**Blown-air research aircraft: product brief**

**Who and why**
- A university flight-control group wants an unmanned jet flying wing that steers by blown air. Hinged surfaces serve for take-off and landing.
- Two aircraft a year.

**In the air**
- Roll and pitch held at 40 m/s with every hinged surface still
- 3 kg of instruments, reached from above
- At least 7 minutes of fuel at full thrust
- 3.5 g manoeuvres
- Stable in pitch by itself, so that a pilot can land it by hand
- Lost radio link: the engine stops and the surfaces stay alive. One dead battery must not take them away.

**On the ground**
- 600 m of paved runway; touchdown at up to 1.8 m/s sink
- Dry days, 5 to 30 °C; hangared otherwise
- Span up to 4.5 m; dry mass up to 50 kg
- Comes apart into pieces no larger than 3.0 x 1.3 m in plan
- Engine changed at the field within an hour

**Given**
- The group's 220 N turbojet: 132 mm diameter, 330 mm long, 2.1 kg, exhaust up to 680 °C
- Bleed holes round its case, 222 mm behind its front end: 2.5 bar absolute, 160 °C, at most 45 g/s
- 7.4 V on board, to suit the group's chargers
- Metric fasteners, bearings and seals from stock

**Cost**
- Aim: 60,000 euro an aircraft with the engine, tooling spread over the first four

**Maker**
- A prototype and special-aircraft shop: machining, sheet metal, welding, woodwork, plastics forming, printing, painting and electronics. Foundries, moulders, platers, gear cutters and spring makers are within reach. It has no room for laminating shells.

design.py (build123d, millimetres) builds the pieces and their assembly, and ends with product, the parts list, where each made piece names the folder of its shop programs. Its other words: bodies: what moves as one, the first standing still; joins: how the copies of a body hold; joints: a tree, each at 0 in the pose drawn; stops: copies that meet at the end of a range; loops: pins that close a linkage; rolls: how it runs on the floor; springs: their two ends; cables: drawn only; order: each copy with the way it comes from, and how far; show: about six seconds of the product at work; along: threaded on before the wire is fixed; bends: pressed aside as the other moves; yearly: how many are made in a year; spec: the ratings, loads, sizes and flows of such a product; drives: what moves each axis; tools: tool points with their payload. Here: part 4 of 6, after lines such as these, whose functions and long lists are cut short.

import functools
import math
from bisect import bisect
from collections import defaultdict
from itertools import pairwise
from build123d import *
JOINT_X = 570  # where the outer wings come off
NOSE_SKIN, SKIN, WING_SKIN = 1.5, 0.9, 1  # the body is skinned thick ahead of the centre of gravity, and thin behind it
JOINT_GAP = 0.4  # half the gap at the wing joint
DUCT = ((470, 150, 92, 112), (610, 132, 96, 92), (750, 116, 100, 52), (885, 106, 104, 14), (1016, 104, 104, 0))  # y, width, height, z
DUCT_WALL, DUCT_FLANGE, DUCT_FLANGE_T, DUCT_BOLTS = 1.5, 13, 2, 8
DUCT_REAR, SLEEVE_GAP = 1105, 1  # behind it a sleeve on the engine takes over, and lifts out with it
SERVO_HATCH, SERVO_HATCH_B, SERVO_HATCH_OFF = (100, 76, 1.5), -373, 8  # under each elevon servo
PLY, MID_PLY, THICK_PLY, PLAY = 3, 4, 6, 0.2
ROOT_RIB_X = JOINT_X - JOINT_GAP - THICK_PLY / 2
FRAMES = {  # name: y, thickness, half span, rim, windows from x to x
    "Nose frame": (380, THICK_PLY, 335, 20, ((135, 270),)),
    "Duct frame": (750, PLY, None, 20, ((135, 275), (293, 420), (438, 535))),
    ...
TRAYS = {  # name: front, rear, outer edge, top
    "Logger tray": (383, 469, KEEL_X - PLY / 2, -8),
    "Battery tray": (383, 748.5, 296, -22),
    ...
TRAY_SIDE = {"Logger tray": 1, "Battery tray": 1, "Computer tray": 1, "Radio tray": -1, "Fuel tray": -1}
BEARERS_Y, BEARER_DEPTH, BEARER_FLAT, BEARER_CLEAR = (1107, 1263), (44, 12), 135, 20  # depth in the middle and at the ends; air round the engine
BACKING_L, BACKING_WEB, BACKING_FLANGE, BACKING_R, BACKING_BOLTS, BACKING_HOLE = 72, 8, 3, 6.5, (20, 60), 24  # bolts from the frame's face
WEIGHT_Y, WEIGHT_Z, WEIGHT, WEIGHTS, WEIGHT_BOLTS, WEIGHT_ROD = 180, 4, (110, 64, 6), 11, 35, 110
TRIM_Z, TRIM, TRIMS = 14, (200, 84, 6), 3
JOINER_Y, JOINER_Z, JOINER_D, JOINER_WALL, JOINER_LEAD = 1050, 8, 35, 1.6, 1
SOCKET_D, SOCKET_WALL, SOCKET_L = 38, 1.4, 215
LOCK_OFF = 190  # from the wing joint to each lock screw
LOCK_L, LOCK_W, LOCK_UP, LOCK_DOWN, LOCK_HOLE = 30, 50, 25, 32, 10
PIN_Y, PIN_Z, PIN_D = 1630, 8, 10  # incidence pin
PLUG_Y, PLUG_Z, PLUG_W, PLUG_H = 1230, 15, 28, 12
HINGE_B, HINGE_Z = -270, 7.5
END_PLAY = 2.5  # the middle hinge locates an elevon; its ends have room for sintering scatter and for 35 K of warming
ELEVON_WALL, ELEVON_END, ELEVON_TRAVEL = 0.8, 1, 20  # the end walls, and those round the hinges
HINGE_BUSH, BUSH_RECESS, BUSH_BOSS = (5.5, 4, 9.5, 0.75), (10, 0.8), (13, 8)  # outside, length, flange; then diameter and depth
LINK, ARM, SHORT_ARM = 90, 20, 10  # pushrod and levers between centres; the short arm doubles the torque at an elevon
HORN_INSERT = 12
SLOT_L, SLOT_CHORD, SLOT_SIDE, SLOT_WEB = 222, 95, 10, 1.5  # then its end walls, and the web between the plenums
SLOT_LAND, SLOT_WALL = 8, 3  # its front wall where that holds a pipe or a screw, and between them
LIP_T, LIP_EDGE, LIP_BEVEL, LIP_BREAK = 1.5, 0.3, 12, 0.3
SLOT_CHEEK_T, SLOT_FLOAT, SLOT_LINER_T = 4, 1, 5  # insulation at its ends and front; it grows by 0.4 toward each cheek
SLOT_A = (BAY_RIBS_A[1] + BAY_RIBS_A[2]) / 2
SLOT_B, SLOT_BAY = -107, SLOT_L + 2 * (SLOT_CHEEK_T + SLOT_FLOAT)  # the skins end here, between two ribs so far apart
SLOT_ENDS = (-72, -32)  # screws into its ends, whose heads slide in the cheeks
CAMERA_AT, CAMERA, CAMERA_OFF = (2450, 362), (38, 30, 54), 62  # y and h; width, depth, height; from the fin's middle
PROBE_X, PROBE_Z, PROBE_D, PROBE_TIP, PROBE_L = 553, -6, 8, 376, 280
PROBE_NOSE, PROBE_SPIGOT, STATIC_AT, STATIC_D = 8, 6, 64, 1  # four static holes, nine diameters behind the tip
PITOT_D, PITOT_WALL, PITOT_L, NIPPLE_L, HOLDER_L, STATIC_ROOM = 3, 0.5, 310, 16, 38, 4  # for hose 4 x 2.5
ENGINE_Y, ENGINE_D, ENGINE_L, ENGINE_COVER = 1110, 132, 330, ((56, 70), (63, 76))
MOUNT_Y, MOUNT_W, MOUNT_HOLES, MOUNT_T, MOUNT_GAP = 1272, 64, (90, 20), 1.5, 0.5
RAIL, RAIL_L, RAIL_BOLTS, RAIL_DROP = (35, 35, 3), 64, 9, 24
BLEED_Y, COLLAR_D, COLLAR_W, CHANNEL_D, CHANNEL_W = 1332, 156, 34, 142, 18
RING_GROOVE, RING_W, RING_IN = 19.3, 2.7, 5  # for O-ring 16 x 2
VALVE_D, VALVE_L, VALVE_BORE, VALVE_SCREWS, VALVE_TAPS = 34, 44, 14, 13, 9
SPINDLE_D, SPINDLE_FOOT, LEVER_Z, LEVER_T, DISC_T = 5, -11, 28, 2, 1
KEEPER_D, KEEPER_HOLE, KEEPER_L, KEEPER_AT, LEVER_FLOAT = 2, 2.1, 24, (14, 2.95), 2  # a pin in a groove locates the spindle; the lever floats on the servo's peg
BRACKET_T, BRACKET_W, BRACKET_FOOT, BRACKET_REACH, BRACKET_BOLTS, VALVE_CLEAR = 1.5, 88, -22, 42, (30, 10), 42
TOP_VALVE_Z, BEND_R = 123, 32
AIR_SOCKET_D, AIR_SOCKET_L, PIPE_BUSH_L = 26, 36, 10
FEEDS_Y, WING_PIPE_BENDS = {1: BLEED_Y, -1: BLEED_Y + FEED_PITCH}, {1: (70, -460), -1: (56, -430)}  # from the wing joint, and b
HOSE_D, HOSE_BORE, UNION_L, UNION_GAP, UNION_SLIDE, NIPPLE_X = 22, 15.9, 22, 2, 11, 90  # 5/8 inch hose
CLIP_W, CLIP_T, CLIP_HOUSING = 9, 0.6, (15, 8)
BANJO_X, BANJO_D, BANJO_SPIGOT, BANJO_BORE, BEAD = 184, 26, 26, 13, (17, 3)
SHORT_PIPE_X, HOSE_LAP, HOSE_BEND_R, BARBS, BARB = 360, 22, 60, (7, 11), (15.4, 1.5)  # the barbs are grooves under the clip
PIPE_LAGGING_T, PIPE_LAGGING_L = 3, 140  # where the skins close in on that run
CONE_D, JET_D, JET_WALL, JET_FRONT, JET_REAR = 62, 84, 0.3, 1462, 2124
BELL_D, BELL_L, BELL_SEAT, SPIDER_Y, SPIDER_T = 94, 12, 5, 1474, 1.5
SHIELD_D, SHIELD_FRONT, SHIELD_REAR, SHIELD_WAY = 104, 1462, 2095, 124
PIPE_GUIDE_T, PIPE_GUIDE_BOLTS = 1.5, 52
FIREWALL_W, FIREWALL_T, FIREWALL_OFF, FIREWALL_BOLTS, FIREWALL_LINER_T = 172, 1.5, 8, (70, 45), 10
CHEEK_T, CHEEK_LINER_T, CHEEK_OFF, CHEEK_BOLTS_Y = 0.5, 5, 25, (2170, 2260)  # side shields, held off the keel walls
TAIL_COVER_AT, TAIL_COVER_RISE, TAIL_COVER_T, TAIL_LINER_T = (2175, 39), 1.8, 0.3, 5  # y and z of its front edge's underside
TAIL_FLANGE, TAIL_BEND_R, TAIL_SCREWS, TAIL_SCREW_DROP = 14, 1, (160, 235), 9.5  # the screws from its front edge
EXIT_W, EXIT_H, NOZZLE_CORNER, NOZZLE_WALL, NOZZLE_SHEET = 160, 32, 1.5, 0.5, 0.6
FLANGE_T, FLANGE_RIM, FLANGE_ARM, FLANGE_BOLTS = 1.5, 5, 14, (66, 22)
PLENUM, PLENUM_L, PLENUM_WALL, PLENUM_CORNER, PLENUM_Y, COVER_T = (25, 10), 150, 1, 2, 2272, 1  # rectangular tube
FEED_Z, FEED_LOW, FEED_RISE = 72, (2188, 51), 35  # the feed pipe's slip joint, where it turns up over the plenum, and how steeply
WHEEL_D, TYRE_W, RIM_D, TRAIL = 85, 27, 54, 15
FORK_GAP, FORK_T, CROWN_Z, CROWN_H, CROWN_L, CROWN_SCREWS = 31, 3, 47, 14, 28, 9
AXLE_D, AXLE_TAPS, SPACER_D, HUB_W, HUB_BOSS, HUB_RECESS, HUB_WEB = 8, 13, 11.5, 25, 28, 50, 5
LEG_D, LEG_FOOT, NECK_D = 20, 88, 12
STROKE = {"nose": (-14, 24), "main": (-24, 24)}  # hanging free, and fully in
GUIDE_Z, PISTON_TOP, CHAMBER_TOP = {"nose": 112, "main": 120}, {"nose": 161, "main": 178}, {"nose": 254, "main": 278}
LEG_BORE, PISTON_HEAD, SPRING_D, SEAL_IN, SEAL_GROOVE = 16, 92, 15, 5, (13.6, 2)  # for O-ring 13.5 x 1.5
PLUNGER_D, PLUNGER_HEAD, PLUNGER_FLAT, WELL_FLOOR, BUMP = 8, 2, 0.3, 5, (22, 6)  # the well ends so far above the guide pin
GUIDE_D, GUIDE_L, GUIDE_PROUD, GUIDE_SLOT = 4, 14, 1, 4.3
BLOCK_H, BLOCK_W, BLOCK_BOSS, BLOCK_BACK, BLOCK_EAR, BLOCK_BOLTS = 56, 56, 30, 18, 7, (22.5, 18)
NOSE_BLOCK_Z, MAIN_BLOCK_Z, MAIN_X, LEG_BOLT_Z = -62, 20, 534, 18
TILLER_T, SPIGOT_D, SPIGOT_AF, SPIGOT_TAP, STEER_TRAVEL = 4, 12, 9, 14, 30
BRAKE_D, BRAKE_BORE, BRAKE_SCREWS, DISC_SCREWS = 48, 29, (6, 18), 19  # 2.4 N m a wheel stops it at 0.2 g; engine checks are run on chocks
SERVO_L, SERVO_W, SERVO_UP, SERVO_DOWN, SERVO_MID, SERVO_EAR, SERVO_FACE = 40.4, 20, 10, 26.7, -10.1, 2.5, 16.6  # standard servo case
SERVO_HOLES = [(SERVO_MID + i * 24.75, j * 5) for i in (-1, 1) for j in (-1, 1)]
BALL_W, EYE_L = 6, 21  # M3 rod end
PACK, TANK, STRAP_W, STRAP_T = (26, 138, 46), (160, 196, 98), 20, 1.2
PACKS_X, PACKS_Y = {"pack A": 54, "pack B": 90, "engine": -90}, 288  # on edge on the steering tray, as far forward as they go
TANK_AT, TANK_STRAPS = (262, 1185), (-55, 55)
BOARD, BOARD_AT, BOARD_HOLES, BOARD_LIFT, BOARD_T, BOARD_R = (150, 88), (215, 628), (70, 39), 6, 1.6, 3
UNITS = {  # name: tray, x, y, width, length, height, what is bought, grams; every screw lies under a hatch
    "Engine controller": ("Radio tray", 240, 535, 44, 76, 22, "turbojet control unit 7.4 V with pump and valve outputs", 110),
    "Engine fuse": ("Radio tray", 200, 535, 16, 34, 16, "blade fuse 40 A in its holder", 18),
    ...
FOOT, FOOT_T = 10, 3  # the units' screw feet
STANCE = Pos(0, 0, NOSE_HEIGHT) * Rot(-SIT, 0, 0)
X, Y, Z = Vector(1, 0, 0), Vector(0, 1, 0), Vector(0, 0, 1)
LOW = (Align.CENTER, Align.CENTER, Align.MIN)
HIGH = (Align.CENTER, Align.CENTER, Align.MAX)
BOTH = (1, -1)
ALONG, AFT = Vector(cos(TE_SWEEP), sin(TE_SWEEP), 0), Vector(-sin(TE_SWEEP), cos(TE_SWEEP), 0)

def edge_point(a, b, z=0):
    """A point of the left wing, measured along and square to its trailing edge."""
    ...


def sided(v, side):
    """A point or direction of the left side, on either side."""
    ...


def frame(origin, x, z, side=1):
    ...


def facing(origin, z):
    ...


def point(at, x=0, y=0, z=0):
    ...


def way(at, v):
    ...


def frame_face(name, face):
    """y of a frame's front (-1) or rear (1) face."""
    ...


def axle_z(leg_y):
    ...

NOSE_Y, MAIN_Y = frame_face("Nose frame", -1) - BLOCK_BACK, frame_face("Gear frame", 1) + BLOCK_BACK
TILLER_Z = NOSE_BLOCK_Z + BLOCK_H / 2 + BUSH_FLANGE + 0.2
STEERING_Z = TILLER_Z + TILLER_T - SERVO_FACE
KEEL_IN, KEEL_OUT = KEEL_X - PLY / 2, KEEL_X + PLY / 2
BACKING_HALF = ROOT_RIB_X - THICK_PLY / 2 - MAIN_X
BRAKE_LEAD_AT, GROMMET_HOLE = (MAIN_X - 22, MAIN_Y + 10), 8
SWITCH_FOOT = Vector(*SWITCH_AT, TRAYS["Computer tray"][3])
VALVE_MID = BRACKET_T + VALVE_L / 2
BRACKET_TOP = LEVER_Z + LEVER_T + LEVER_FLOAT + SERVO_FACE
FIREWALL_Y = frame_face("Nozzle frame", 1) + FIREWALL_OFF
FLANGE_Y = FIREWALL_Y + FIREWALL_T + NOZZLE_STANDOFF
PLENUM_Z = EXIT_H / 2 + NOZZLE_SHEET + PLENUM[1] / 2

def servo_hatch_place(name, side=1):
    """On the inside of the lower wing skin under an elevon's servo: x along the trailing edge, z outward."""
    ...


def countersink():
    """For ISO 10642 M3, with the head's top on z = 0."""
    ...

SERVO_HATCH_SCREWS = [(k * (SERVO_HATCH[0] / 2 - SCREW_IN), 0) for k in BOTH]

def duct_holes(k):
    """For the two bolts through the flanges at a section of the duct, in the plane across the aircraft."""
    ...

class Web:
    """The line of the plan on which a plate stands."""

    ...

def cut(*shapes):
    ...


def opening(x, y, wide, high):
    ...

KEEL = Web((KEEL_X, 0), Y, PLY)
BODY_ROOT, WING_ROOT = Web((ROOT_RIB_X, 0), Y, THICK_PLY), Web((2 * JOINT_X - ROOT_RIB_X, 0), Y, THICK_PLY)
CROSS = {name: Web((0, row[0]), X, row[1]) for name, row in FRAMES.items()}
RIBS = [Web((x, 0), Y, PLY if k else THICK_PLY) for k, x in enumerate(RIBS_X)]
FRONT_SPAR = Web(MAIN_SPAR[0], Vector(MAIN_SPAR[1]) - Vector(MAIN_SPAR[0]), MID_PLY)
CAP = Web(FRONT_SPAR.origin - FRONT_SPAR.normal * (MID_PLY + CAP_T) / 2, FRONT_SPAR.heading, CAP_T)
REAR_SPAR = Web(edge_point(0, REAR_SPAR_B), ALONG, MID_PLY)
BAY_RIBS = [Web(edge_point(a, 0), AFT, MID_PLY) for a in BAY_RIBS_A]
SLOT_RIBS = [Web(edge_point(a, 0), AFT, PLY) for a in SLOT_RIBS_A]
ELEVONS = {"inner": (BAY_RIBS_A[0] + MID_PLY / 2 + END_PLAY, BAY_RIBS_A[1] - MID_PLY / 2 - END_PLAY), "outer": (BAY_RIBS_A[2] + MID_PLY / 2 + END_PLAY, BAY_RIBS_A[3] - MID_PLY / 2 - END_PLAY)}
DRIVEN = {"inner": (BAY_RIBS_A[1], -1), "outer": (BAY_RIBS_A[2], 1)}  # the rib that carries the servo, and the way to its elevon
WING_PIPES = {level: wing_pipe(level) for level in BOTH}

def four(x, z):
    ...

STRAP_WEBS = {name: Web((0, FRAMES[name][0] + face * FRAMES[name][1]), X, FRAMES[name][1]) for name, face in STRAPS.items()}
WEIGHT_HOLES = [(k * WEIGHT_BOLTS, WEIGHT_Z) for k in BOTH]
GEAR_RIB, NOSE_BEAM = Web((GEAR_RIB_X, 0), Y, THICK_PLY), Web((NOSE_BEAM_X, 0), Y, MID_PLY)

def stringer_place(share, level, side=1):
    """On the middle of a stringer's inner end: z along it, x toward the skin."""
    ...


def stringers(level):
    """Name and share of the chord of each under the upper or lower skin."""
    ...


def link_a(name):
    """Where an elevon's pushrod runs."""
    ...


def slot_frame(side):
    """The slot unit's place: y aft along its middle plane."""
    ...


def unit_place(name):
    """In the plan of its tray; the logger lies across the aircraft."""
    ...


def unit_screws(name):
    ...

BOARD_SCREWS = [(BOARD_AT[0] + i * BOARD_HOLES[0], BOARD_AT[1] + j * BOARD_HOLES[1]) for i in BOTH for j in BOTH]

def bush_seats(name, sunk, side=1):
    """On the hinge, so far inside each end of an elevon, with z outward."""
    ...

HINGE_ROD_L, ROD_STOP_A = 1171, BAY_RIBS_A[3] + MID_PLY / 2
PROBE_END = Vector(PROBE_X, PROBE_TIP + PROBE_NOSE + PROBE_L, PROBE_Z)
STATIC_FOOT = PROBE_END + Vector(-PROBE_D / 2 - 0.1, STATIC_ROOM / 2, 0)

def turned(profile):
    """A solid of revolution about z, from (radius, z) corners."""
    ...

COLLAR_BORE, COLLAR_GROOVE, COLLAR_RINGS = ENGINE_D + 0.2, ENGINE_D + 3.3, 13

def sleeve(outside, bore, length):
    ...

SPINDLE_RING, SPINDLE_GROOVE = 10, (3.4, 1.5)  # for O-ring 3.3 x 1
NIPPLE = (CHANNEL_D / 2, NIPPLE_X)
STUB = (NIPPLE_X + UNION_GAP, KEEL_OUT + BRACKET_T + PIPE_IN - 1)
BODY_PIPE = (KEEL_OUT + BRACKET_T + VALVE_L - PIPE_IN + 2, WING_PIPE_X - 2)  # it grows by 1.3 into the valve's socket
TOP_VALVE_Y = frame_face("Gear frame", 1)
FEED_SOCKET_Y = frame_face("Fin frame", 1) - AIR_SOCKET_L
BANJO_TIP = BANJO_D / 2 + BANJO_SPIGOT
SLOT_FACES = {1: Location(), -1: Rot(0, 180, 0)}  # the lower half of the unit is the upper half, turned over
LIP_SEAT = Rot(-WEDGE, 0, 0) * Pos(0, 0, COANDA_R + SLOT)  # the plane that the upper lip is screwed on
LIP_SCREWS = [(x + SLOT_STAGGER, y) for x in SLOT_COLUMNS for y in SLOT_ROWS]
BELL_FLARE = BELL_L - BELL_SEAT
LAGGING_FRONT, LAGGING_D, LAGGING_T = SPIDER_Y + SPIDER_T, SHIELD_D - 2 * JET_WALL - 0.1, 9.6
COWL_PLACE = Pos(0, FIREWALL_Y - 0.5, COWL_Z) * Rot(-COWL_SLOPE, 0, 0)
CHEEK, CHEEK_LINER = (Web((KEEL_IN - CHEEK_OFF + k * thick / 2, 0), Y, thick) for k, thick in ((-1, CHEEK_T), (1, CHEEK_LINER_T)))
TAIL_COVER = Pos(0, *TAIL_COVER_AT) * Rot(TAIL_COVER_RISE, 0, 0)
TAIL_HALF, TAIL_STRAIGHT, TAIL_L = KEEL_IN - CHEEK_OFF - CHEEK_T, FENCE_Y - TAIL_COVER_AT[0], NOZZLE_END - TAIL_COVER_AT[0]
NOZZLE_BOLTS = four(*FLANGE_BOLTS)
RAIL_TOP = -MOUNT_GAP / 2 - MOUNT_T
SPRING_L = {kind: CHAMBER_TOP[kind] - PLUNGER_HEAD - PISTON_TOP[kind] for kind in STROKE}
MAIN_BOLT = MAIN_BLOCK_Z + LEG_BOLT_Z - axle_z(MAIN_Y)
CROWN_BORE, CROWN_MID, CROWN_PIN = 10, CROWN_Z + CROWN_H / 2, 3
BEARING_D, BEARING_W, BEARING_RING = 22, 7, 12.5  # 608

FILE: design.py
def make_rod_end():
    """The ball's bore runs along y, the shank down z."""
    with BuildPart() as body:
        Cylinder(6, 4.5, rotation=(90, 0, 0))
        with Locations((0, 0, -EYE_L)):
            Cylinder(2.2, EYE_L - 5, align=LOW)
            Cylinder(3.25, 11, align=LOW)
            Cylinder(1.5, 10, align=LOW, mode=Mode.SUBTRACT)
        Sphere(4, mode=Mode.SUBTRACT)
    return body.part


def make_rod_end_ball():
    with BuildPart() as ball:
        Sphere(3.97)
        Box(10, BALL_W, 10, mode=Mode.INTERSECT)
        Cylinder(1.5, 10, rotation=(90, 0, 0), mode=Mode.SUBTRACT)
    return ball.part


def flanged_bush(bore, outside, length, flange, t):
    with BuildPart() as bush:
        add(turned([(bore / 2 + 0.02, t), (flange / 2, t), (flange / 2, 0), (outside / 2, 0), (outside / 2, t - length), (bore / 2 + 0.02, t - length)]))
    return bush.part


def make_tyre():
    with BuildPart() as tyre:
        with BuildSketch(Plane.XZ) as tread:
            add(opening((RIM_D + WHEEL_D) / 4, 0, (WHEEL_D - RIM_D) / 2, TYRE_W))
            fillet(tread.vertices().group_by(Axis.X)[-1], 10)
        revolve(axis=Axis.Z)
    return tyre.part


BRAKE_DISC_T, BRAKE_GAP = 2.5, 0.3
BRAKE_L = (FORK_GAP - HUB_WEB) / 2 - BRAKE_DISC_T - BRAKE_GAP
DISC_SEATS = [Pos(k * DISC_SCREWS, 0, BRAKE_DISC_T - 0.2) for k in BOTH]


def make_brake_magnet():
    """On a fork plate at z = 0; y is up."""
    with BuildPart() as magnet:
        add(sleeve(BRAKE_D, BRAKE_BORE, BRAKE_L))
        with Locations(*[(k * BRAKE_SCREWS[0], BRAKE_SCREWS[1], 0) for k in BOTH]):
            Cylinder(1.5, 4, align=LOW, mode=Mode.SUBTRACT)
    return magnet.part


def make_brake_disc():
    with BuildPart() as disc:
        add(sleeve(BRAKE_D, BRAKE_BORE, BRAKE_DISC_T))
        cut(*[seat * countersink() for seat in DISC_SEATS])
    return disc.part


SWITCH_BACK, SWITCH_BUSH = 15, 8


def make_main_switch():
    """Toggle switch; its shoulder lies on z = 0, with the lugs below."""
    with BuildPart() as switch:
        Box(13, 8, 10, align=HIGH)
        Box(10, 0.8, SWITCH_BACK, align=HIGH)
        Cylinder(3, SWITCH_BUSH, align=LOW)
        Cylinder(1.5, SWITCH_BUSH + 10, align=LOW)
    return switch.part


def unit(name):
    wide, long, high = UNITS[name][3:6]
    with BuildPart() as case:
        if name in ("Hopper", "Fuel pump", "Fuel filter"):
            with Locations((0, 0, high - wide / 2)):
                Cylinder(wide / 2, long, rotation=(90, 0, 0))
            Box(wide / 2, long - 8, high / 2, align=LOW)
        else:
            Box(wide, long, high, align=LOW)
            fillet(case.edges().filter_by(Axis.Z), 3)
        Box(14, long + 2 * FOOT, FOOT_T, align=LOW)
        with Locations(*[(0, k * (long + FOOT) / 2, 0) for k in BOTH]):
            Cylinder(1.7, FOOT_T, align=LOW, mode=Mode.SUBTRACT)
        with Locations((0, 0, high - 2)):
            Box(10, long - 14, 6, align=LOW)
    return case.part


def make_battery_pack():
    with BuildPart() as pack:
        Box(*PACK, align=LOW)
        fillet(pack.edges().filter_by(Axis.Y), 3)
    return pack.part


TANK_R, TANK_VENT = 18, 10


def make_fuel_tank():
    with BuildPart() as tank:
        for wall, mode in ((0, Mode.ADD), (1.2, Mode.SUBTRACT)):
            with BuildPart(mode=mode) as shell:
                with Locations((0, 0, TANK[2] / 2)):
                    Box(*(size - 2 * wall for size in TANK))
                fillet(shell.edges(), TANK_R - wall)
        with Locations((0, 0, TANK[2] - 0.5)):
            Cylinder(16, 9, align=LOW)  # stopper with feed and vent
            Cylinder(3, 30, mode=Mode.SUBTRACT)
        with Locations((0, TANK_VENT, TANK[2])):
            Cylinder(3, 30, mode=Mode.SUBTRACT)
    return tank.part


def strap(size, r):
    """A band round a load and the tray under it."""
    wide, _, high = size
    with BuildPart() as band:
        with BuildSketch(Plane.XZ):
            for grow, mode in ((STRAP_T, Mode.ADD), (0, Mode.SUBTRACT)):
                with BuildSketch(mode=mode) as loop:
                    add(opening(0, (high - PLY) / 2, wide + 2 * grow, high + PLY + 2 * grow))
                    fillet(loop.vertices().group_by(Axis.Y)[-1], r + grow)
        extrude(amount=STRAP_W / 2, both=True)
    return band.part

def wing_connector(male):
    """Its face lies on z = 0, and its body below."""
    with BuildPart() as body:
        Box(PLUG_W, PLUG_H, 20, align=HIGH)
        if male:
            Box(PLUG_W - 4, PLUG_H - 4, 8, align=LOW)
        else:
            Box(PLUG_W - 3.8, PLUG_H - 3.8, 8, align=HIGH, mode=Mode.SUBTRACT)
    return body.part


def make_camera():
    wide, deep, high = CAMERA
    with BuildPart() as camera:
        with BuildSketch(Plane.XZ):
            RectangleRounded(wide, high, 4)
        extrude(amount=deep / 2, both=True)
        with Locations(facing((0, -deep / 2, 10), -Y)):
            Cylinder(12, 6, align=LOW)
            with Locations((0, 0, 6)):
                Cylinder(9, 3, mode=Mode.SUBTRACT)
        with Locations((0, 0, -high / 2)):
            Cylinder(2, 7, align=LOW, mode=Mode.SUBTRACT)
    return camera.part


# ================================================================ standard parts
HEADS = {"ISO4762": {3: (5.5, 3), 4: (7, 4), 5: (8.5, 5)}, "ISO7380": {3: (5.7, 1.65), 4: (7.6, 2.2), 5: (9.5, 2.75)}, "ISO7045": {2: (4, 1.6)}, "TAPPING": {2.9: (5.5, 2.4)}, "ISO10642": {3: (6.72, 0)}}
NUTS = {"ISO10511": {3: (5.5, 4), 4: (7, 5), 5: (8, 6.2), 6: (10, 7)}, "ISO4032": {3: (5.5, 2.4), 4: (7, 3.2)}, "DIN980": {4: (7, 4.2)}, "PANEL": {6: (8, 2)}}
WASHER, BUMP_RING = (12, 6.4, 1.6), (BUMP[0], NECK_D, BUMP[1])


def screw(standard, d, length):
    wide, high = HEADS[standard][d]
    r, head = d / 2, wide / 2
    top = {"ISO4762": [(r, 0), (head, 0), (head, high * 0.9), (head * 0.9, high)], "ISO10642": [(r, r - head), (head, 0)]}.get(standard, [(r, 0), (head, 0), (head, high * 0.2), (head * 0.8, high * 0.7), (head * 0.5, high)])
    tip = [(0.3, -length), (r, 2.3 - length)] if standard == "TAPPING" else [(r * 0.8, -length), (r, r * 0.2 - length)]
    with BuildPart() as body:
        add(turned([(0, -length), *tip, *top, (0, high)]))
        with BuildSketch(Plane.XY.offset(high)):
            RegularPolygon(d * (0.46 if standard == "ISO4762" else 0.36), 6)
        extrude(amount=-0.4 * d, mode=Mode.SUBTRACT)
    return body.part


def nut(standard, d):
    flats, high = NUTS[standard][d]
    with BuildPart() as body:
        with BuildSketch():
            RegularPolygon(flats / 2, 6, major_radius=False)
            Circle(d / 2, mode=Mode.SUBTRACT)
        extrude(amount=high)
    return body.part


def rod(d, length, align=LOW):
    with BuildPart() as body:
        Cylinder(d / 2, length, align=align)
    return body.part


def insert(d, length):
    with BuildPart() as body:
        Cylinder((d + 1) / 2, length, align=HIGH)
        Cylinder(d / 2, length, align=HIGH, mode=Mode.SUBTRACT)
    return body.part


def make_grommet():
    """For a skin that lies on z = 0."""
    r, top = GROMMET_HOLE / 2, SKIN + 0.6
    with BuildPart() as grommet:
        add(turned([(2.5, -1.5), (r + 0.5, -1.5), (r + 1.2, 0), (r, 0), (r, top), (r + 1.2, top), (r + 0.5, top + 1.5), (2.5, top + 1.5)]))
    return grommet.part


def o_ring(bore, cord):
    with BuildPart() as ring:
        Torus((bore + cord) / 2, cord / 2)
    return ring.part


# ================================================================ putting it together
PLACES, BODIES = defaultdict(list), defaultdict(list)
JOINS, JOINTS, STOPS, LOOPS, SPRINGS, BENDS, DRIVES, WHEELS = [], [], [], [], [], [], [], []
SIDES = {1: "left", -1: "right"}
LEADS = {}  # where each servo's or brake's lead starts


def world(p):
    return [round(v, 4) for v in point(STANCE, *p)]


def heading(v):
    return [round(c, 6) for c in way(STANCE, v.normalized())]


def copy(name, at=Location(), body=None):
    """One more copy of a piece, at a place in the aircraft's frame."""
    PLACES[name].append(STANCE * at)
    if body:
        BODIES[body].append(f"{name}-{len(PLACES[name])}")
    return f"{name}-{len(PLACES[name])}"


def join(how, piece, *others):
    JOINS.extend([piece, other, how] for other in others)


class Steps(list):
    """An order of assembly."""

    def put(self, copies, come=None, travel=0, **more):
        copies = [copies] if isinstance(copies, str) else list(copies)
        self.append({"put": copies, **({"from": heading(come), "travel": travel} if come else {}), **more})
        return copies[0] if len(copies) == 1 else copies

    def fit(self, name, at, come=None, travel=0, body=None, **more):
        return self.put(copy(name, at, body), come, travel, **more)

    def drive(self, name, seats, body=None, travel=None):
        """Screws, nuts, inserts or pins that go in along their z, all the same way."""
        size = name.rpartition("x")[2]
        reach = travel or (float(size) + 2 if size.replace(".", "").isdigit() else 10)
        return self.put([copy(name, seat, body) for seat in seats], way(seats[0], Z), reach)

    def bolt(self, size, seats, grip, travel=(None, None)):
        """Screws through a grip, with a locking nut on each."""
        self.drive(f"Screw {size}", seats, travel=travel[0])
        return self.drive(f"Nut {size[:2]}", [seat * Location((0, 0, -grip), (180, 0, 0)) for seat in seats], travel=travel[1])

    def group(self, name, steps, come=None, travel=0, **more):
        self.append({"group": name, "steps": steps})
        self.put("@" + name, come, travel, **more)


def shift(move):
    return [round(c, 3) for c in way(STANCE, move)]


def path(*moves):
    return {"path": [shift(move) for move in moves]}


def hinge(name, on, moves, at, axis, **more):
    JOINTS.append({"name": name, "type": "hinge", "on": on, "moves": moves, "at": world(at), "axis": heading(axis), **more})


def servo(steps, at, turn, joint, body, arm=ARM):
    """A servo with its arm turned so far; it drives the joint."""
    case, output = copy("Servo case", at), copy("Servo output" if arm == ARM else "Short servo output", at * Rot(0, 0, turn), body)
    steps.put([case, output], way(at, Z), 32)
    ratio = ARM / arm
    DRIVES.append({"joint": joint, "by": [case, output], "rated": 1.1 * ratio, "peak": 3.2 * ratio, "speed": 460 / ratio, "brake": False})
    LEADS[joint] = at


def ears(at):
    return [at * Pos(x, y, SERVO_EAR) for x, y in SERVO_HOLES]


def pushrod(joint, body, arm_end, far_end, axis):
    """Two rod ends on a threaded rod, built aside; the ends are the balls' centres, and the screws come from along the axis."""
    steps, rod_body, middle, run = Steps(), f"{joint} pushrod", (arm_end + far_end) / 2, (far_end - arm_end).normalized()
    steps.fit("Pushrod M3x65", facing(middle + run * 32.5, run), body=rod_body)
    for end, out, owner in ((arm_end, -run, f"{joint} servo arm"), (far_end, run, body)):
        steps.drive("Jam nut M3", [facing(end - out * (EYE_L + 2.4), out)], rod_body, 14)
        eye = frame(end, axis.cross(out), out)
        steps.put([copy("Rod end", eye, rod_body), copy("Rod end ball", eye, owner)], out, 12)
    hinge(f"{joint} servo", "airframe", f"{joint} servo arm", LEADS[joint].position, axis)
    hinge(f"{joint} link", f"{joint} servo arm", rod_body, arm_end, axis)
    LOOPS.append({"between": [rod_body, body], "at": world(far_end), "axis": heading(axis)})
    return steps


def skeleton(steps):
    """Keel walls, frames and trays, slotted together and bonded."""
    keels = {1: steps.fit("Keel wall", KEEL.place())}
    frames = {name: steps.fit(name, web.place(), -X, 10) for name, web in (("Nozzle frame", CROSS["Nozzle frame"]), ("Weight frame", Web((0, WEIGHT_Y), X, THICK_PLY)))}
    trays = {("Steering tray", 1): steps.fit("Steering tray", Pos(0, 0, STEERING_Z - PLY / 2), -X, 10)}
    keels[-1] = steps.fit("Keel wall", KEEL.place(-1), -X, 10)
    bearers = [steps.fit("Tank bearer", Web((0, y), X, MID_PLY).place(), X, 490) for y in BEARERS_Y]
    stiffeners = defaultdict(list)
    for name, web, first, second in (("Gear rib", GEAR_RIB, "Rear spar frame", "Gear frame"), ("Nose beam", NOSE_BEAM, "Nose frame", "Duct frame")):
        box = Steps()
        frames[first] = box.fit(first, CROSS[first].place())
        ribs = {side: box.fit(name, web.place(side), Y, 10) for side in BOTH}
        frames[second] = box.fit(second, CROSS[second].place(), Y, 10)
        steps.group(f"{name.lower()} box", box, Z, 400)
        for side, rib in ribs.items():
            join("glue", rib, frames[first], frames[second])
            stiffeners[side].append(rib)
    for name in FRAMES:
        frames[name] = frames.get(name) or steps.fit(name, CROSS[name].place(), Z, 400)
    for name, web in STRAP_WEBS.items():
        join("glue", steps.fit(f"{name} strap", web.place(), -Z, 110), frames[name], *keels.values())
    trays["Logger tray", 1] = steps.fit("Logger tray", Pos(0, 0, TRAYS["Logger tray"][3] - PLY / 2), Z, 200)
    for keel in keels.values():
        join("glue", keel, *trays.values(), *frames.values(), *bearers)
    join("glue", trays["Logger tray", 1], frames["Nose frame"], *[stiffeners[side][1] for side in BOTH])
    for name, side in (("Battery tray", 1), ("Radio tray", -1), ("Computer tray", 1), ("Fuel tray", -1), ("Tank tray", 1), ("Tank tray", -1)):
        trays[name, side] = steps.fit(name, Pos(0, 0, TRAYS[name][3] - PLY / 2) * Rot(0, 90 - 90 * side, 0), **path(X * side * 10, Z * 300))
        join("glue", trays[name, side], keels[side], *[frames[f] for f in FRAMES if frame_face(f, 1) == TRAYS[name][0] or frame_face(f, -1) == TRAYS[name][1]])
    roots = {}
    for side in BOTH:
        join("glue", trays["Tank tray", side], *bearers)
        roots[side] = steps.fit("Body root rib", BODY_ROOT.place(side), X * side, 10)
        join("glue", roots[side], *[frames[f] for f, row in FRAMES.items() if not row[2]])
        block = lock_block(steps, side * (JOINT_X - LOCK_OFF), Z, 200)
        join("glue", block, frames["Front spar frame"], frames["Rear spar frame"])
        join("glue", steps.fit("Screw guide", Pos(side * (JOINT_X - LOCK_OFF), JOINER_Y, JOINER_Z + LOCK_UP), Z, 100), block)
        socket = steps.fit("Joiner socket", frame((JOINT_X, JOINER_Y, JOINER_Z), Z, -X, side), X * side, SOCKET_L + 5)
        join("glue", socket, block, roots[side])
        join("glue", steps.fit("Pin boss", frame((ROOT_RIB_X - THICK_PLY / 2, PIN_Y, PIN_Z), Z, -X, side), X * -side, 10), roots[side])
        join("glue", steps.fit("Wing socket", frame((JOINT_X - JOINT_GAP, PLUG_Y, PLUG_Z), Y, X, side), X * side, 25), roots[side])
        socket = steps.fit(f"{SIDES[side].title()} fin socket", Location(), Z, 150)
        join("glue", socket, keels[side], frames["Fin frame"])
    return keels, frames, trays, roots, stiffeners


def nose_weights(steps):
    ends = {}
    for name, count, thick, toward in (("Nose weight", WEIGHTS, WEIGHT[2], -1), ("Trim weight", TRIMS, TRIM[2], 1)):
        for k in range(count):
            steps.fit(name, Web((0, WEIGHT_Y + toward * (THICK_PLY / 2 + (k + 0.5) * thick)), X, thick).place(), Z, 150)
        ends[toward] = WEIGHT_Y + toward * (THICK_PLY / 2 + count * thick)
    steps.drive(f"Rod M6x{WEIGHT_ROD}", [facing((x, (sum(ends.values()) + WEIGHT_ROD) / 2, z), Y) for x, z in WEIGHT_HOLES])
    for toward, y in ends.items():
        steps.drive("Washer M6", [facing((x, y, z), Y * toward) for x, z in WEIGHT_HOLES], travel=15)
        steps.drive("Nut M6", [facing((x, y + toward * WASHER[2], z), Y * toward) for x, z in WEIGHT_HOLES], travel=15)


def lock_block(steps, x, come, travel):
    aside = Steps()
    block = aside.fit("Lock block", Pos(x, JOINER_Y, JOINER_Z))
    join("press", aside.drive("Insert M5x8", [facing((x, JOINER_Y, JOINER_Z - LOCK_DOWN), -Z)]), block)  # knurled, and set with heat
    steps.group(block.lower(), aside, come, travel)
    return block


def valve(steps, joint, at):
    """A butterfly valve with its servo on their bracket, built aside; then its stub, hose and slack clips. It is drawn shut."""
    aside, core, body = Steps(), Steps(), f"{joint} spindle"
    out, up, centre = way(at, X), way(at, Z), at * Pos(VALVE_MID, 0, 0)
    aside.fit("Valve bracket", at)
    mount = centre * frame((0, 0, BRACKET_TOP), Y, -Z)
    servo(aside, mount, 135, joint, body)
    aside.bolt("M3x10", ears(mount), SERVO_EAR + BRACKET_T)
    peg = centre * Rot(0, 0, -45) * facing((ARM, 0, BRACKET_TOP - SERVO_FACE), -Z)
    aside.drive("Spacer M3x6", [peg], body)
    aside.drive("Screw M3x10", [peg * Pos(0, 0, BOARD_LIFT)], body)
    housing = at * frame((BRACKET_T, 0, 0), Z, X)
    core.fit("Valve body", housing)
    for x, k in ((BRACKET_T + RING_IN, -1), (BRACKET_T + VALVE_L - RING_IN, 1)):
        core.fit("O-ring 16x2", at * facing((x, 0, 0), X), out * k, 10)
    stem = Steps()
    spindle = stem.fit("Valve spindle", centre, body=body)
    join("solder", stem.fit("Valve lever", centre * Location((0, 0, LEVER_Z + LEVER_T / 2), -45), up, 5, body), spindle)  # silver brazed with a torch
    stem.fit("O-ring 3.3x1", centre * Pos(0, 0, SPINDLE_RING), -up, 26, body)
    core.group(f"{joint} stem", stem, up, 35)
    core.fit(f"Pin {KEEPER_D}x{KEEPER_L}", housing * Pos(*KEEPER_AT), -out, KEEPER_L + 2)  # the bracket shuts it in
    core.fit("Valve disc", centre * facing((0, 0, 0), X), out, 30, body)
    core.drive("Screw M2x3", [centre * facing((DISC_T / 2, 0, 0), X)], body, 30)
    aside.group(f"{joint} core", core, -up, 60)
    aside.drive("Screw M3x8", [at * facing((0, k * VALVE_SCREWS, 0), -X) for k in BOTH])
    steps.group(joint, aside, **path(out * 20, Z * 250))
    wall = PLY if abs(out.X) > 0.5 else THICK_PLY
    steps.bolt("M4x14", [at * facing((BRACKET_T, k * BRACKET_BOLTS[0], BRACKET_BOLTS[1]), X) for k in BOTH], BRACKET_T + wall, (70, 10 if wall == PLY else 60))
    hinge(joint, "airframe", body, centre.position, up, range=[0, 90])
    gap = at * frame((NIPPLE_X + UNION_GAP / 2 - KEEL_OUT, 0, 0), Y if abs(out.X) < 0.5 else -Y, X)
    steps.fit("Bleed stub", gap * Pos(0, 0, UNION_GAP / 2), -out, STUB[1] - STUB[0])
    hose = steps.fit("Union hose", gap * Pos(0, 0, -UNION_L / 2), -out, UNION_L)
    clips = [steps.fit("Hose clip", gap * Pos(0, 0, k * (UNION_L - CLIP_W - 1) / 2), -out, UNION_L + CLIP_W) for k in BOTH]
    join("clamp", hose, *clips)
    return hose, dict.fromkeys((hose, *clips), shift(out * UNION_SLIDE))


def on_axis(y):
    """On the engine's axis, with z aft."""
    return frame((0, y, 0), -X, Y)


def air_socket(steps, at, come):
    aside = Steps()
    socket = aside.fit("Air socket", at)
    for z, k in ((RING_IN, -1), (AIR_SOCKET_L - RING_IN, 1)):
        aside.fit("O-ring 16x2", at * Pos(0, 0, z), way(at, Z) * k, 10)
    steps.group(socket.lower(), aside, come, 40)
    return socket


def powerplant(steps, frames, roots):
    for side in BOTH:
        steps.fit("Engine rail", frame((side * KEEL_IN, MOUNT_Y, RAIL_TOP), X * -side, Y * -side), Z, 250)
        steps.bolt("M5x16", [facing((side * (KEEL_IN - RAIL[2]), MOUNT_Y + k * RAIL_BOLTS, -RAIL_DROP), X * -side) for k in BOTH], RAIL[2] + PLY, (60, None))
    # intake duct
    rear = steps.fit("Rear duct", Location(), **path(Y * (DUCT[4][0] - DUCT_REAR - 5), Z * 300))
    join("glue", rear, frames["Front spar frame"], frames["Rear spar frame"])
    steps.fit("Middle duct", Location(), Z, 300)
    steps.fit("Front duct", Location(), Z, 300)
    for k, size, face, back, toward in ((4, "M3x16", DUCT[4][0], frame_face("Front spar frame", 1), -1), (2, "M3x12", frame_face("Duct frame", 1), frame_face("Duct frame", -1) - DUCT_FLANGE_T, 1)):
        steps.bolt(size, [facing((x, face + toward * DUCT_FLANGE_T, z), Y * toward) for x, z in duct_holes(k)], abs(face - back) + DUCT_FLANGE_T)
    # bleed air to the wings; pipes are set in their sockets and banjos with high-temperature silicone, and stay in the airframe
    unions, banjos, shorts = [], {}, {}
    for side in BOTH:
        out = X * side
        unions.append(valve(steps, f"{SIDES[side]} air valve", frame((side * KEEL_OUT, BLEED_Y, 0), out, Z)))
        sockets = [air_socket(steps, facing((side * (JOINT_X - JOINT_GAP), y, 0), -out), out) for y in FEEDS_Y.values()]
        join("glue", roots[side], *sockets)
        banjos[side] = steps.fit("Air banjo", frame((side * BANJO_X, BLEED_Y, 0), X, -Z), Z, 250)
        pipe = steps.fit("Body air pipe", frame((side * BODY_PIPE[0], BLEED_Y, 0), -Z, out), out, 440)
        shorts[side] = steps.fit("Short air pipe", facing((side * SHORT_PIPE_X, FEEDS_Y[-1], 0), out), out, 230)
        join("glue", pipe, sockets[0], banjos[side])
        join("glue", shorts[side], sockets[1])
    for side in BOTH:
        near = steps.fit("Hose clip", frame((side * BANJO_X, BLEED_Y, HOSE_LAP * 2 / 3 - BANJO_TIP), X * side, Z), -Z, HOSE_LAP)
        far = steps.fit("Hose clip", frame((-side * (SHORT_PIPE_X + sum(BARBS) / 2), FEEDS_Y[-1], 0), Y, X), X * side, HOSE_LAP)
        join("clamp", steps.fit(f"{SIDES[side].title()} cross hose", Location(), in_place="threaded"), near, far, banjos[side], shorts[-side])
    # and to the nozzle
    unions.append(valve(steps, "nozzle air valve", frame((0, TOP_VALVE_Y, TOP_VALVE_Z), Y, X)))
    pipe = steps.fit("Nozzle air pipe", Location(), **path(Y * 14, Z * 150))
    join("glue", air_socket(steps, facing((0, FEED_SOCKET_Y, FEED_Z), Y), Y), pipe, frames["Fin frame"])
    # the engine goes in last, with the three hoses slid back
    aside, ring = Steps(), Steps()
    case, rotor = aside.put([copy("Engine case", on_axis(ENGINE_Y)), copy("Engine rotor", on_axis(ENGINE_Y), "engine rotor")])
    collar = ring.fit("Bleed collar", on_axis(BLEED_Y))
    for k in BOTH:
        ring.fit("O-ring 132x2", on_axis(BLEED_Y + k * COLLAR_RINGS), Y * k, 10)
    outlets = [*[ring.fit("Bleed nipple", facing((side * NIPPLE[0], BLEED_Y, 0), X * side), X * side, 10) for side in BOTH], ring.fit("Bleed elbow", Location(), Z, 10)]
    join("glue", collar, *outlets)  # retaining compound for 230 deg C
    aside.group("collar", ring, Y, 140)
    join("glue", aside.fit("Inlet sleeve", on_axis(ENGINE_Y), -Y, 90), case)  # silicone
    lower = steps.fit("Engine strap", on_axis(MOUNT_Y) * Rot(0, 0, 180), Z, 300)
    steps.group("engine", aside, Z, 300, aside={name: move for _, moves in unions for name, move in moves.items()})
    join("clamp", case, lower, steps.fit("Engine strap", on_axis(MOUNT_Y), Z, 300))
    steps.bolt("M4x14", [Pos(i * MOUNT_HOLES[0], MOUNT_Y + j * MOUNT_HOLES[1], -RAIL_TOP) for i in BOTH for j in BOTH], RAIL[2] - 2 * RAIL_TOP)
    for outlet, (hose, _) in zip(outlets, unions):
        join("clamp", hose, outlet)
    hinge("engine", "airframe", "engine rotor", Vector(0, ENGINE_Y, 0), Y)
    DRIVES.append({"joint": "engine", "by": [case, rotor], "rated": 4, "peak": 4.5, "speed": 720000, "brake": False})
    # what carries and screens the exhaust
    steps.fit("Pipe guide", Web((0, TOP_VALVE_Y + PIPE_GUIDE_T / 2), X, PIPE_GUIDE_T).place(), **path(Y * 100, Z * -250))
    steps.bolt("M3x16", [facing((x, TOP_VALVE_Y + PIPE_GUIDE_T, z), Y) for x, z in four(PIPE_GUIDE_BOLTS, PIPE_GUIDE_BOLTS)], PIPE_GUIDE_T + THICK_PLY)
    for name, face in (("Plain nut M4", -1), ("Firewall spacer", 1)):
        join("glue", frames["Nozzle frame"], *steps.drive(name, [facing((x, frame_face("Nozzle frame", face), z), Y * face) for x, z in four(*FIREWALL_BOLTS)]))
    for side in BOTH:
        steps.drive("Shield spacer", [facing((side * KEEL_IN, y, 0), X * -side) for y in CHEEK_BOLTS_Y])
        join("glue", steps.fit("Side liner", CHEEK_LINER.place(side), X * -side, 10), steps.fit("Side shield", CHEEK.place(side), X * -side, 10))  # ceramic paste
        seats = [facing((side * (KEEL_IN - CHEEK_OFF - CHEEK_T), y, 0), X * -side) for y in CHEEK_BOLTS_Y]
        steps.drive("Button screw M3x35", seats)
        steps.drive("Nut M3", [facing((side * KEEL_OUT, y, 0), X * side) for y in CHEEK_BOLTS_Y])


def exhaust(steps):
    """Built aside, and pushed in from aft once the skins are on."""
    aside, furnace, box = Steps(), Steps(), Steps()
    halves = [aside.fit("Nozzle", Rot(0, 180, 0)), aside.fit("Nozzle", Location(), Z, 10)]
    join("weld", *halves)  # TIG, as are the next
    join("weld", aside.fit("Nozzle flange", Web((0, FLANGE_Y + FLANGE_T / 2), X, FLANGE_T).place(), -Y, 20), *halves)
    lip = aside.fit("Nozzle lip", Location(), Y, 10)
    fences = [aside.fit("Nozzle fence", Web(((EXIT_W + NOZZLE_SHEET) / 2, 0), Y, NOZZLE_SHEET).place(side), Z, 10) for side in BOTH]
    tongue = aside.fit("Nozzle tongue", Location(), Z, 10)
    for half, wall in zip(halves, (lip, tongue)):
        join("weld", half, wall, *fences)
        join("weld", wall, *fences)
    plenum = box.fit("Plenum", Pos(0, PLENUM_Y, PLENUM_Z))
    join("weld", plenum, *[box.fit("Plenum cover", frame((side * (PLENUM_L + COVER_T) / 2, PLENUM_Y, PLENUM_Z), Y, X), X * side, 10) for side in BOTH])
    aside.group("plenum", box, Z, 10)
    join("weld", plenum, tongue, aside.fit("Nozzle feed pipe", Location(), Z, 20))  # tight all round
    rear = FIREWALL_Y + FIREWALL_T
    liner = aside.fit("Firewall liner", Web((0, rear + FIREWALL_LINER_T / 2), X, FIREWALL_LINER_T).place(), -Y, 140)
    aside.drive("Nozzle standoff", [facing((x, FLANGE_Y, z), -Y) for x, z in NOZZLE_BOLTS], travel=15)
    wall = aside.fit("Firewall", Web((0, rear - FIREWALL_T / 2), X, FIREWALL_T).place(), -Y, 140)
    join("glue", liner, wall)  # ceramic paste, as on the lagging
    aside.drive("Stainless screw M4x25", [facing((x, FIREWALL_Y, z), -Y) for x, z in NOZZLE_BOLTS])
    aside.drive("Metal lock nut M4", [facing((x, FLANGE_Y + FLANGE_T, z), Y) for x, z in NOZZLE_BOLTS], travel=12)
    join("weld", aside.fit("Nozzle cowl", COWL_PLACE, Z, 60), wall)
    pipe = furnace.fit("Jet pipe", on_axis(JET_FRONT))
    join("braze", pipe, furnace.fit("Pipe spider", on_axis(SPIDER_Y + SPIDER_T / 2), -Y, 20), furnace.fit("Bellmouth", on_axis(JET_FRONT - BELL_FLARE), -Y, 10))  # nickel filler
    join("glue", furnace.fit("Pipe lagging", on_axis(LAGGING_FRONT), Y, 700), furnace.fit("Heat shield", on_axis(SHIELD_FRONT), Y, 700), wall)
    aside.group("jet pipe", furnace, -Y, 170)
    join("weld", pipe, *halves)  # spots round the lap
    steps.group("exhaust", aside, Y, 1100)
    steps.drive("Stainless screw M4x25", [facing((x, rear, z), Y) for x, z in four(*FIREWALL_BOLTS)])
    lid = Steps()
    cover = lid.fit("Tail cover", TAIL_COVER)
    join("glue", lid.fit("Tail liner", TAIL_COVER * Pos(0, 0, -TAIL_LINER_T / 2), -Z, 20), cover)  # ceramic paste
    seats = [[TAIL_COVER * facing((side * TAIL_HALF, y, -TAIL_SCREW_DROP), X * side) for y in TAIL_SCREWS] for side in BOTH]
    for row in seats:
        join("weld", cover, *lid.drive("Plain nut M3", [seat * Location((0, 0, -TAIL_COVER_T), (180, 0, 0)) for seat in row]))  # spots
    steps.group("tail cover", lid, way(TAIL_COVER, Y), TAIL_L + 5)
    for row in seats:
        steps.drive("Button screw M3x5", [seat * Pos(0, 0, CHEEK_T) for seat in row], travel=12)


def unit_seat(name):
    """On its tray, in the aircraft's frame."""
    tray_name, x, *_ = UNITS[name]
    return Pos((TRAY_SIDE[tray_name] - 1) * x, 0, TRAYS[tray_name][3]) * unit_place(name)


def equipment(steps, trays):
    """The nuts are bonded under the trays, so that each unit comes out from above."""
    for name, (tray_name, *_) in UNITS.items():
        side, top = TRAY_SIDE[tray_name], TRAYS[tray_name][3]
        steps.fit(name, unit_seat(name), Z, 300)
        join("glue", trays[tray_name, side], *steps.bolt("M3x12", [Pos(side * u, v, top + FOOT_T) for u, v in unit_screws(name)], FOOT_T + PLY))
    steps.fit("Main switch", facing(SWITCH_FOOT, -Z), Z, 30)
    steps.drive("Panel nut M6", [facing(SWITCH_FOOT - Z * PLY, -Z)], travel=20)
    top = TRAYS["Battery tray"][3]
    steps.drive("Spacer M3x6", [Pos(x, y, top) for x, y in BOARD_SCREWS])
    steps.fit("Power board", Pos(*BOARD_AT, top + BOARD_LIFT), Z, 300)
    join("glue", trays["Battery tray", 1], *steps.bolt("M3x16", [Pos(x, y, top + BOARD_LIFT + BOARD_T) for x, y in BOARD_SCREWS], BOARD_T + BOARD_LIFT + PLY))
    for at in [Pos(x, PACKS_Y, STEERING_Z) for x in PACKS_X.values()]:
        pack = steps.fit("Battery pack", at, Z, 300)
        join("tie", steps.fit("Pack strap", at, in_place="tied"), pack, trays["Steering tray", 1])


def tanks(steps, trays):
    """Through the engine hatch, over the engine and the dip in the keel wall, and down on the tray."""
    for side in BOTH:
        at = Pos(side * TANK_AT[0], TANK_AT[1], TRAYS["Tank tray"][3])
        tank = steps.fit("Fuel tank", at, **path(Z * 111, X * -side * 120, Z * 28, X * -side * 42, Z * 200))
        for y in TANK_STRAPS:
            join("tie", steps.fit("Tank strap", at * Pos(0, y, 0), in_place="tied"), tank, trays["Tank tray", side])


def probe(steps, root):
    """The pitot tube runs through the outer tube and the holder."""
    aside, tip = Steps(), facing((PROBE_X, PROBE_TIP, PROBE_Z), Y)
    holder = aside.fit("Probe holder", Pos(PROBE_END))
    outer, inner = aside.fit("Probe", tip * Pos(0, 0, PROBE_NOSE), -Y, HOLDER_L), aside.fit("Pitot tube", tip, -Y, PITOT_L)
    join("glue", aside.fit("Probe nose", tip, -Y, 20), outer, inner)
    nipple = aside.fit("Static nipple", facing(STATIC_FOOT, -X), -X, 10)
    join("glue", holder, outer, inner, nipple, root)
    steps.group("probe", aside, -X, 10)


def gear_blocks(steps):
    """The blocks go on their frames while the skeleton is open."""
    for name, at, turn in (("Nose gear block", (0, NOSE_Y, NOSE_BLOCK_Z), 0), *[("Main gear block", (side * MAIN_X, MAIN_Y, MAIN_BLOCK_Z), 180) for side in BOTH]):
        at, aside = Location(at, turn), Steps()
        block = aside.fit(name, at)
        if not turn:
            for k in BOTH:
                join("press", aside.drive("Steering bush", [at * facing((0, 0, k * BLOCK_H / 2), Z * k)], travel=18), block)
        steps.group(block.lower(), aside, -Z, 150)
        back, rib = at * Pos(0, BLOCK_BACK + THICK_PLY, 0), THICK_PLY if turn else MID_PLY
        steps.fit("Backing channel", back, -Z, 150)
        steps.drive("Screw M5x20", [at * facing((i * BLOCK_BOLTS[0], BLOCK_BACK - BLOCK_EAR, j * BLOCK_BOLTS[1]), -Y) for i in BOTH for j in BOTH])
        for k in BOTH:
            steps.bolt("M5x16", [back * facing((k * (BACKING_HALF + rib), y, j * BLOCK_BOLTS[1]), X * k) for y in BACKING_BOLTS for j in BOTH], rib + BACKING_FLANGE)

def landing_leg(steps, name, x, y):
    """Leg, plunger, spring, piston, fork and wheel, built aside and pushed up into the block."""
    nose = name == "nose"
    kind = "nose" if nose else "main"
    at, top, slider, wheel = Pos(x, y, axle_z(y)), "nose leg" if nose else None, f"{name} fork", f"{name} wheel"
    hub_at, inboard = at * frame((0, TRAIL, 0), Y, X), -math.copysign(1, x)
    aside, fork, hub = Steps(), Steps(), Steps()
    rim = hub.fit("Wheel hub", hub_at, body=wheel)
    join("glue", hub.fit("Tyre", hub_at, X, 30, wheel), rim)
    for k in BOTH:
        seat = at * facing((k * (HUB_W / 2 - BEARING_W), TRAIL, 0), X * k)
        outer, _ = hub.put([copy("Bearing outer ring", seat, wheel), copy("Bearing inner ring", seat, slider)], X * k, 15)
        join("press", outer, rim)
        if k > 0:
            hub.fit("Bearing spacer", at * facing((BEARING_W - HUB_W / 2, TRAIL, 0), X), -X, 20, slider)
    if not nose:
        disc = at * frame((inboard * HUB_WEB / 2, TRAIL, 0), Y, X * inboard)
        hub.fit("Brake disc", disc, X * inboard, 15, wheel)
        hub.drive("Countersunk screw M3x8", [disc * seat for seat in DISC_SEATS], wheel)
    hub.fit("Axle", hub_at, X, 40, slider)
    hub.put([copy("Axle spacer", at * facing((HUB_W / 2, TRAIL, 0), X), slider)], X, 15)
    hub.put([copy("Axle spacer", at * facing((-HUB_W / 2, TRAIL, 0), -X), slider)], -X, 15)
    if not nose:
        brake = at * frame((inboard * FORK_GAP / 2, TRAIL, 0), Y * -inboard, X * -inboard)
        hub.fit("Brake magnet", brake, X * inboard, 15, slider)
        LEADS[f"{name} brake"] = brake
    piston = fork.fit("Nose piston" if nose else "Piston", at, body=slider)
    fork.fit("O-ring 13.5x1.5", at * Pos(0, 0, PISTON_TOP[kind] - SEAL_IN), Z, 10, slider)
    bump = fork.fit("Bump ring", at * Pos(0, 0, CROWN_Z + CROWN_H), -Z, 25, slider)
    crown = fork.fit("Fork crown", at * Pos(0, 0, CROWN_MID), -Z, 20, slider)
    join("press", crown, piston)
    join("glue", bump, crown)
    join("press", fork.fit("Pin 3x30", at * facing((-15, 0, CROWN_MID), X), X, 35, slider), crown)
    for k in BOTH:
        fork.fit("Fork plate", at * frame((k * (FORK_GAP + FORK_T) / 2, 0, 0), Y, X), X * k, 10, slider)
        fork.drive("Button screw M4x10", [at * facing((k * (FORK_GAP / 2 + FORK_T), j * CROWN_SCREWS, CROWN_MID), X * k) for j in BOTH], slider)
        if k > 0:
            fork.group(wheel, hub, -X, 10)
    for k in BOTH:
        fork.drive("Button screw M5x10", [at * facing((k * (FORK_GAP / 2 + FORK_T), TRAIL, 0), X * k)], slider)
    if not nose:
        fork.drive("Button screw M3x6", [at * facing((inboard * (FORK_GAP / 2 + FORK_T), TRAIL + j * BRAKE_SCREWS[0], BRAKE_SCREWS[1]), X * inboard) for j in BOTH], slider)
    strut = aside.fit(f"{kind.title()} leg", at, body=top)
    aside.fit(f"{kind.title()} plunger", at, -Z, CHAMBER_TOP[kind] - LEG_FOOT + 5, top)
    spring = aside.fit(f"{kind.title()} spring", at * Pos(0, 0, PISTON_TOP[kind]), -Z, CHAMBER_TOP[kind] - LEG_FOOT + 5, top)
    aside.group(slider, fork, -Z, PISTON_TOP[kind] - LEG_FOOT + 5)
    pin = aside.fit("Guide pin", at * facing((0, LEG_D / 2 + GUIDE_PROUD - GUIDE_L, GUIDE_Z[kind]), Y), Y, 25, slider)
    join("press", pin, piston)
    steps.group(f"{name} gear", aside, -Z, 130)
    JOINTS.append({"name": f"{name} spring", "type": "slide", "on": top or "airframe", "moves": slider, "at": world(point(at, z=GUIDE_Z[kind])), "axis": heading(Z), "range": list(STROKE[kind])})
    STOPS.extend({"joint": f"{name} spring", "at": end, "between": [pin, strut]} for end in STROKE[kind])
    BENDS.append([bump, strut])
    SPRINGS.append({"copy": spring, "from": [top or "airframe", world(point(at, z=PISTON_TOP[kind] + SPRING_L[kind]))], "to": [slider, world(point(at, z=PISTON_TOP[kind]))]})
    hinge(wheel, slider, wheel, hub_at.position, X)
    WHEELS.append([wheel, BODIES[wheel][1]])
    if not nose:
        steps.drive("Screw M5x30", [at * facing((0, BLOCK_BOSS / 2, MAIN_BOLT), Y)])


def steering(steps):
    joint, level = "steering", TILLER_Z + TILLER_T
    pivot = Vector(0, NOSE_Y, level + BALL_W / 2)
    hinge(joint, "airframe", "nose leg", pivot, Z, range=[-STEER_TRAVEL, STEER_TRAVEL])
    steps.fit("Tiller", Pos(0, NOSE_Y, TILLER_Z + TILLER_T / 2), Z, 10, "nose leg")
    steps.drive("Large washer M5", [Pos(0, NOSE_Y, level)], "nose leg")
    steps.drive("Screw M5x12", [Pos(0, NOSE_Y, level + 1)], "nose leg")
    far = pivot + X * ARM
    steps.group("steering pushrod", pushrod(joint, "nose leg", far - Y * LINK, far, Z), Z, 200)
    for end, body in ((far, "nose leg"), (far - Y * LINK, "steering servo arm")):
        steps.drive("Screw M3x10", [Pos(end + Z * BALL_W / 2)], body)


def wing(steps, side):
    """An outer wing, built aside with its joiner and slid into the body."""
    hand, aside = SIDES[side].title(), Steps()
    along, aft, out = sided(ALONG, side), sided(AFT, side), X * side

    def spot(a, b, z=HINGE_Z):
        return sided(edge_point(a, b, z), side)

    rear = aside.fit("Rear spar", REAR_SPAR.place(side))
    bay = [aside.fit(name, web.place(side), Z, 80) for name, web in zip(("Root bay rib", "Inner servo rib", "Outer servo rib", "Tip bay rib"), BAY_RIBS)]
    holders = [aside.fit("Slot rib", web.place(side), aft, 10) for web in SLOT_RIBS]
    join("glue", rear, *bay, *holders)
    run = sided(WING_PIPES[1][-1] - WING_PIPES[1][-2], side).normalized()
    pipes = {k: aside.fit(f"{hand} {level} slot pipe", Location(), -run, 260) for level, k in (("lower", -1), ("upper", 1))}
    ribs = [aside.fit(f"Wing rib {k + 1}", web.place(side), Z, 150) for k, web in enumerate(RIBS)]
    main = aside.fit("Main spar", FRONT_SPAR.place(side), -Z, 150)
    root = aside.fit("Wing root rib", WING_ROOT.place(side), -out, 25)
    for spar in (rear, main):
        join("glue", spar, root, *ribs)
    face = JOINT_X + JOINT_GAP
    # bushes, plug and pin are bonded with the wing mated to the body, so that they line up
    for k, pipe in pipes.items():
        join("glue", aside.fit("Pipe bush", facing((side * face, FEEDS_Y[k], 0), out), -out, 25), root, pipe)
    join("glue", aside.fit("Wing plug", frame((face, PLUG_Y, PLUG_Z), Y, -X, side), -out, 25), root)
    boss = aside.fit("Pin boss", frame((face + THICK_PLY, PIN_Y, PIN_Z), Z, X, side), out, 10)
    join("glue", boss, root)
    join("glue", aside.fit("Pin 10x50", facing((side * (JOINT_X - 25), PIN_Y, PIN_Z), out), -out, 30), boss)
    block = lock_block(aside, side * (JOINT_X + LOCK_OFF), Z, 100)
    join("glue", block, ribs[0])
    join("glue", aside.fit("Joiner socket", frame((JOINT_X, JOINER_Y, JOINER_Z), Z, X, side), -out, SOCKET_L + 5), root, block, ribs[0])
    join("glue", aside.fit("Spar block", frame((JOINT_X + LOCK_OFF, JOINER_Y - LOCK_W / 2, JOINER_Z), X, Z * side, side), Z, 100), main, ribs[0], block)
    caps = [aside.fit(f"{level} spar cap", CAP.place(side), Z * k, 80) for level, k in (("Upper", 1), ("Lower", -1))]
    for cap in caps:
        join("glue", cap, main)
    # slot unit
    for k, pipe in pipes.items():
        join("glue", aside.fit("Wing pipe lagging", facing(sided(WING_PIPES[k][-1], side) - run * (SLOT_LAND + SLOT_LINER_T + 1), -run), run, PIPE_LAGGING_L + 20), pipe)
    for k, rib in zip((-1, 1), holders):
        cheek = Web(edge_point(SLOT_A + k * (SLOT_BAY - SLOT_CHEEK_T) / 2, 0), AFT, SLOT_CHEEK_T)
        join("glue", aside.fit("Slot cheek", cheek.place(side), along * -k, 10), rib)
    unit_steps, at = Steps(), slot_frame(side)
    body = unit_steps.fit(f"{hand} slot body", at)
    for k, half in SLOT_FACES.items():
        unit_steps.fit("Slot lip", at * half * LIP_SEAT, Z * k, 10)  # on a film of high-temperature flange sealant
        unit_steps.drive("Button screw M3x6", [at * half * LIP_SEAT * Pos(x, y, LIP_T) for x, y in LIP_SCREWS])
    join("glue", unit_steps.fit("Slot liner", at * frame((0, -SLOT_CHORD - SLOT_LINER_T / 2, 0), X, -Y), -aft, 10), body)
    aside.group(f"{SIDES[side]} slot unit", unit_steps, run, 130)
    join("glue", body, *pipes.values())  # high-temperature sealant
    for k in BOTH:
        aside.drive("Screw M3x5", [at * facing((k * SLOT_L / 2, y, 0), X * k) for y in SLOT_ENDS], travel=16)
    # elevons
    for name, (start, end) in ELEVONS.items():
        joint, (rib_a, toward), middle = f"{SIDES[side]} {name} elevon", DRIVEN[name], (start + end) / 2
        axis, ends = along * toward, bay[:2] if name == "inner" else bay[2:]
        tongue = aside.fit("Hinge tongue", Web(edge_point(middle, HINGE_B), AFT, MID_PLY).place(side) * Pos(0, HINGE_Z, 0), aft, 10)
        join("glue", tongue, rear)
        for a, k, holder in ((start - END_PLAY, 1, ends[0]), (middle + MID_PLY / 2, 1, tongue), (end + END_PLAY, -1, ends[1])):
            join("glue", aside.drive("Hinge bush", [facing(spot(a, HINGE_B), along * k)], travel=6), holder)
        mount = frame(spot(rib_a + toward * MID_PLY / 2, HINGE_B - LINK, HINGE_Z + ARM - SHORT_ARM), aft, axis)
        servo(aside, mount, math.copysign(90, way(mount, Y).Z), joint, f"{joint} servo arm", SHORT_ARM)
        aside.bolt("M3x12", ears(mount), SERVO_EAR + MID_PLY)
        pivot = spot(link_a(name), HINGE_B)
        hinge(joint, "airframe", joint, pivot, along * side, range=[-ELEVON_TRAVEL, ELEVON_TRAVEL])
        flap_steps, far = Steps(), pivot + Z * ARM
        at = frame(spot(0, HINGE_B), along * side, Z)
        flap = flap_steps.fit(f"{hand} {name} elevon", at, body=joint)
        for seat in bush_seats(name, BUSH_RECESS[1], side):
            join("press", flap_steps.drive("Hinge bush", [at * seat], joint, 6), flap)
        join("press", flap_steps.drive(f"Insert M3x{HORN_INSERT}", [facing(far + axis * BALL_W / 2, -axis)], joint, 30), flap)  # knurled, and set with heat
        flap_steps.group(f"{joint} pushrod", pushrod(joint, joint, far - aft * LINK, far, axis), -axis, 30)
        flap_steps.drive("Screw M3x16", [facing(far - axis * BALL_W / 2, -axis)], joint, 30)
        aside.group(joint, flap_steps, aft, 400)
        aside.drive("Screw M3x10", [facing(far - aft * LINK + axis * BALL_W / 2, axis)], f"{joint} servo arm")
    join("glue", aside.fit("Rod stop", facing(spot(ROD_STOP_A + PLY / 2, HINGE_B), along), along, 10), bay[-1])
    aside.fit("Hinge rod", facing(spot(ROD_STOP_A - 0.3, HINGE_B), -along), -along, HINGE_ROD_L + 5)
    # skins and servo hatches
    covers, edge = [servo_hatch_place(name, side) for name in ELEVONS], f"{hand} wing edge tape-1"
    for level, k, cap in (("lower", -1, caps[1]), ("upper", 1, caps[0])):
        bench = Steps()
        inner, outer = bench.fit(f"{hand} {level} wing skin", Location()), bench.fit(f"{hand} {level} tip skin", Location(), out, 10)
        join("glue", bench.fit(f"{hand} {level} wing tape", Location(), Z * -k, 30), inner, outer)
        join("glue", inner, *bench.put([copy(name, stringer_place(share, k, side)) for name, share in stringers(k)], Z * -k, 30))
        if k < 0:
            for at in [cover * Location((x, y, 0), 90 - math.copysign(90, x)) for cover in covers for x, y in SERVO_HATCH_SCREWS]:
                join("glue", bench.fit("Nut plate", nut_plate_place(at, -1), -way(at, Z), 15), inner)
            bench.fit(f"{hand} wing edge tape", Location(), Z, 30)
        aside.group(inner.lower(), bench, Z * k, 120)
        join("glue", inner, edge, cap, root, main, rear, *ribs, *bay[:3], *holders)
        join("glue", outer, edge, main, rear, ribs[-1], bay[-1])
    for name in ("wing", "tip"):
        join("glue", f"{hand} lower {name} skin-1", f"{hand} upper {name} skin-1")
    for cover in covers:
        aside.fit("Servo hatch", cover, way(cover, Z), 10)
        aside.drive("Button screw M3x6", [cover * Pos(x, y, SERVO_HATCH[2]) for x, y in SERVO_HATCH_SCREWS])
    aside.fit("Wing joiner", frame((JOINT_X - SOCKET_L, JOINER_Y, JOINER_Z), Z, X, side), -out, SOCKET_L + 5)
    aside.drive("Screw M5x55", [Pos(side * (JOINT_X + LOCK_OFF), JOINER_Y, JOINER_Z + LOCK_UP)], travel=120)
    steps.group(f"{SIDES[side]} wing", aside, out, SOCKET_L + 10)
    steps.drive("Screw M5x55", [Pos(side * (JOINT_X - LOCK_OFF), JOINER_Y, JOINER_Z + LOCK_UP)], travel=170)
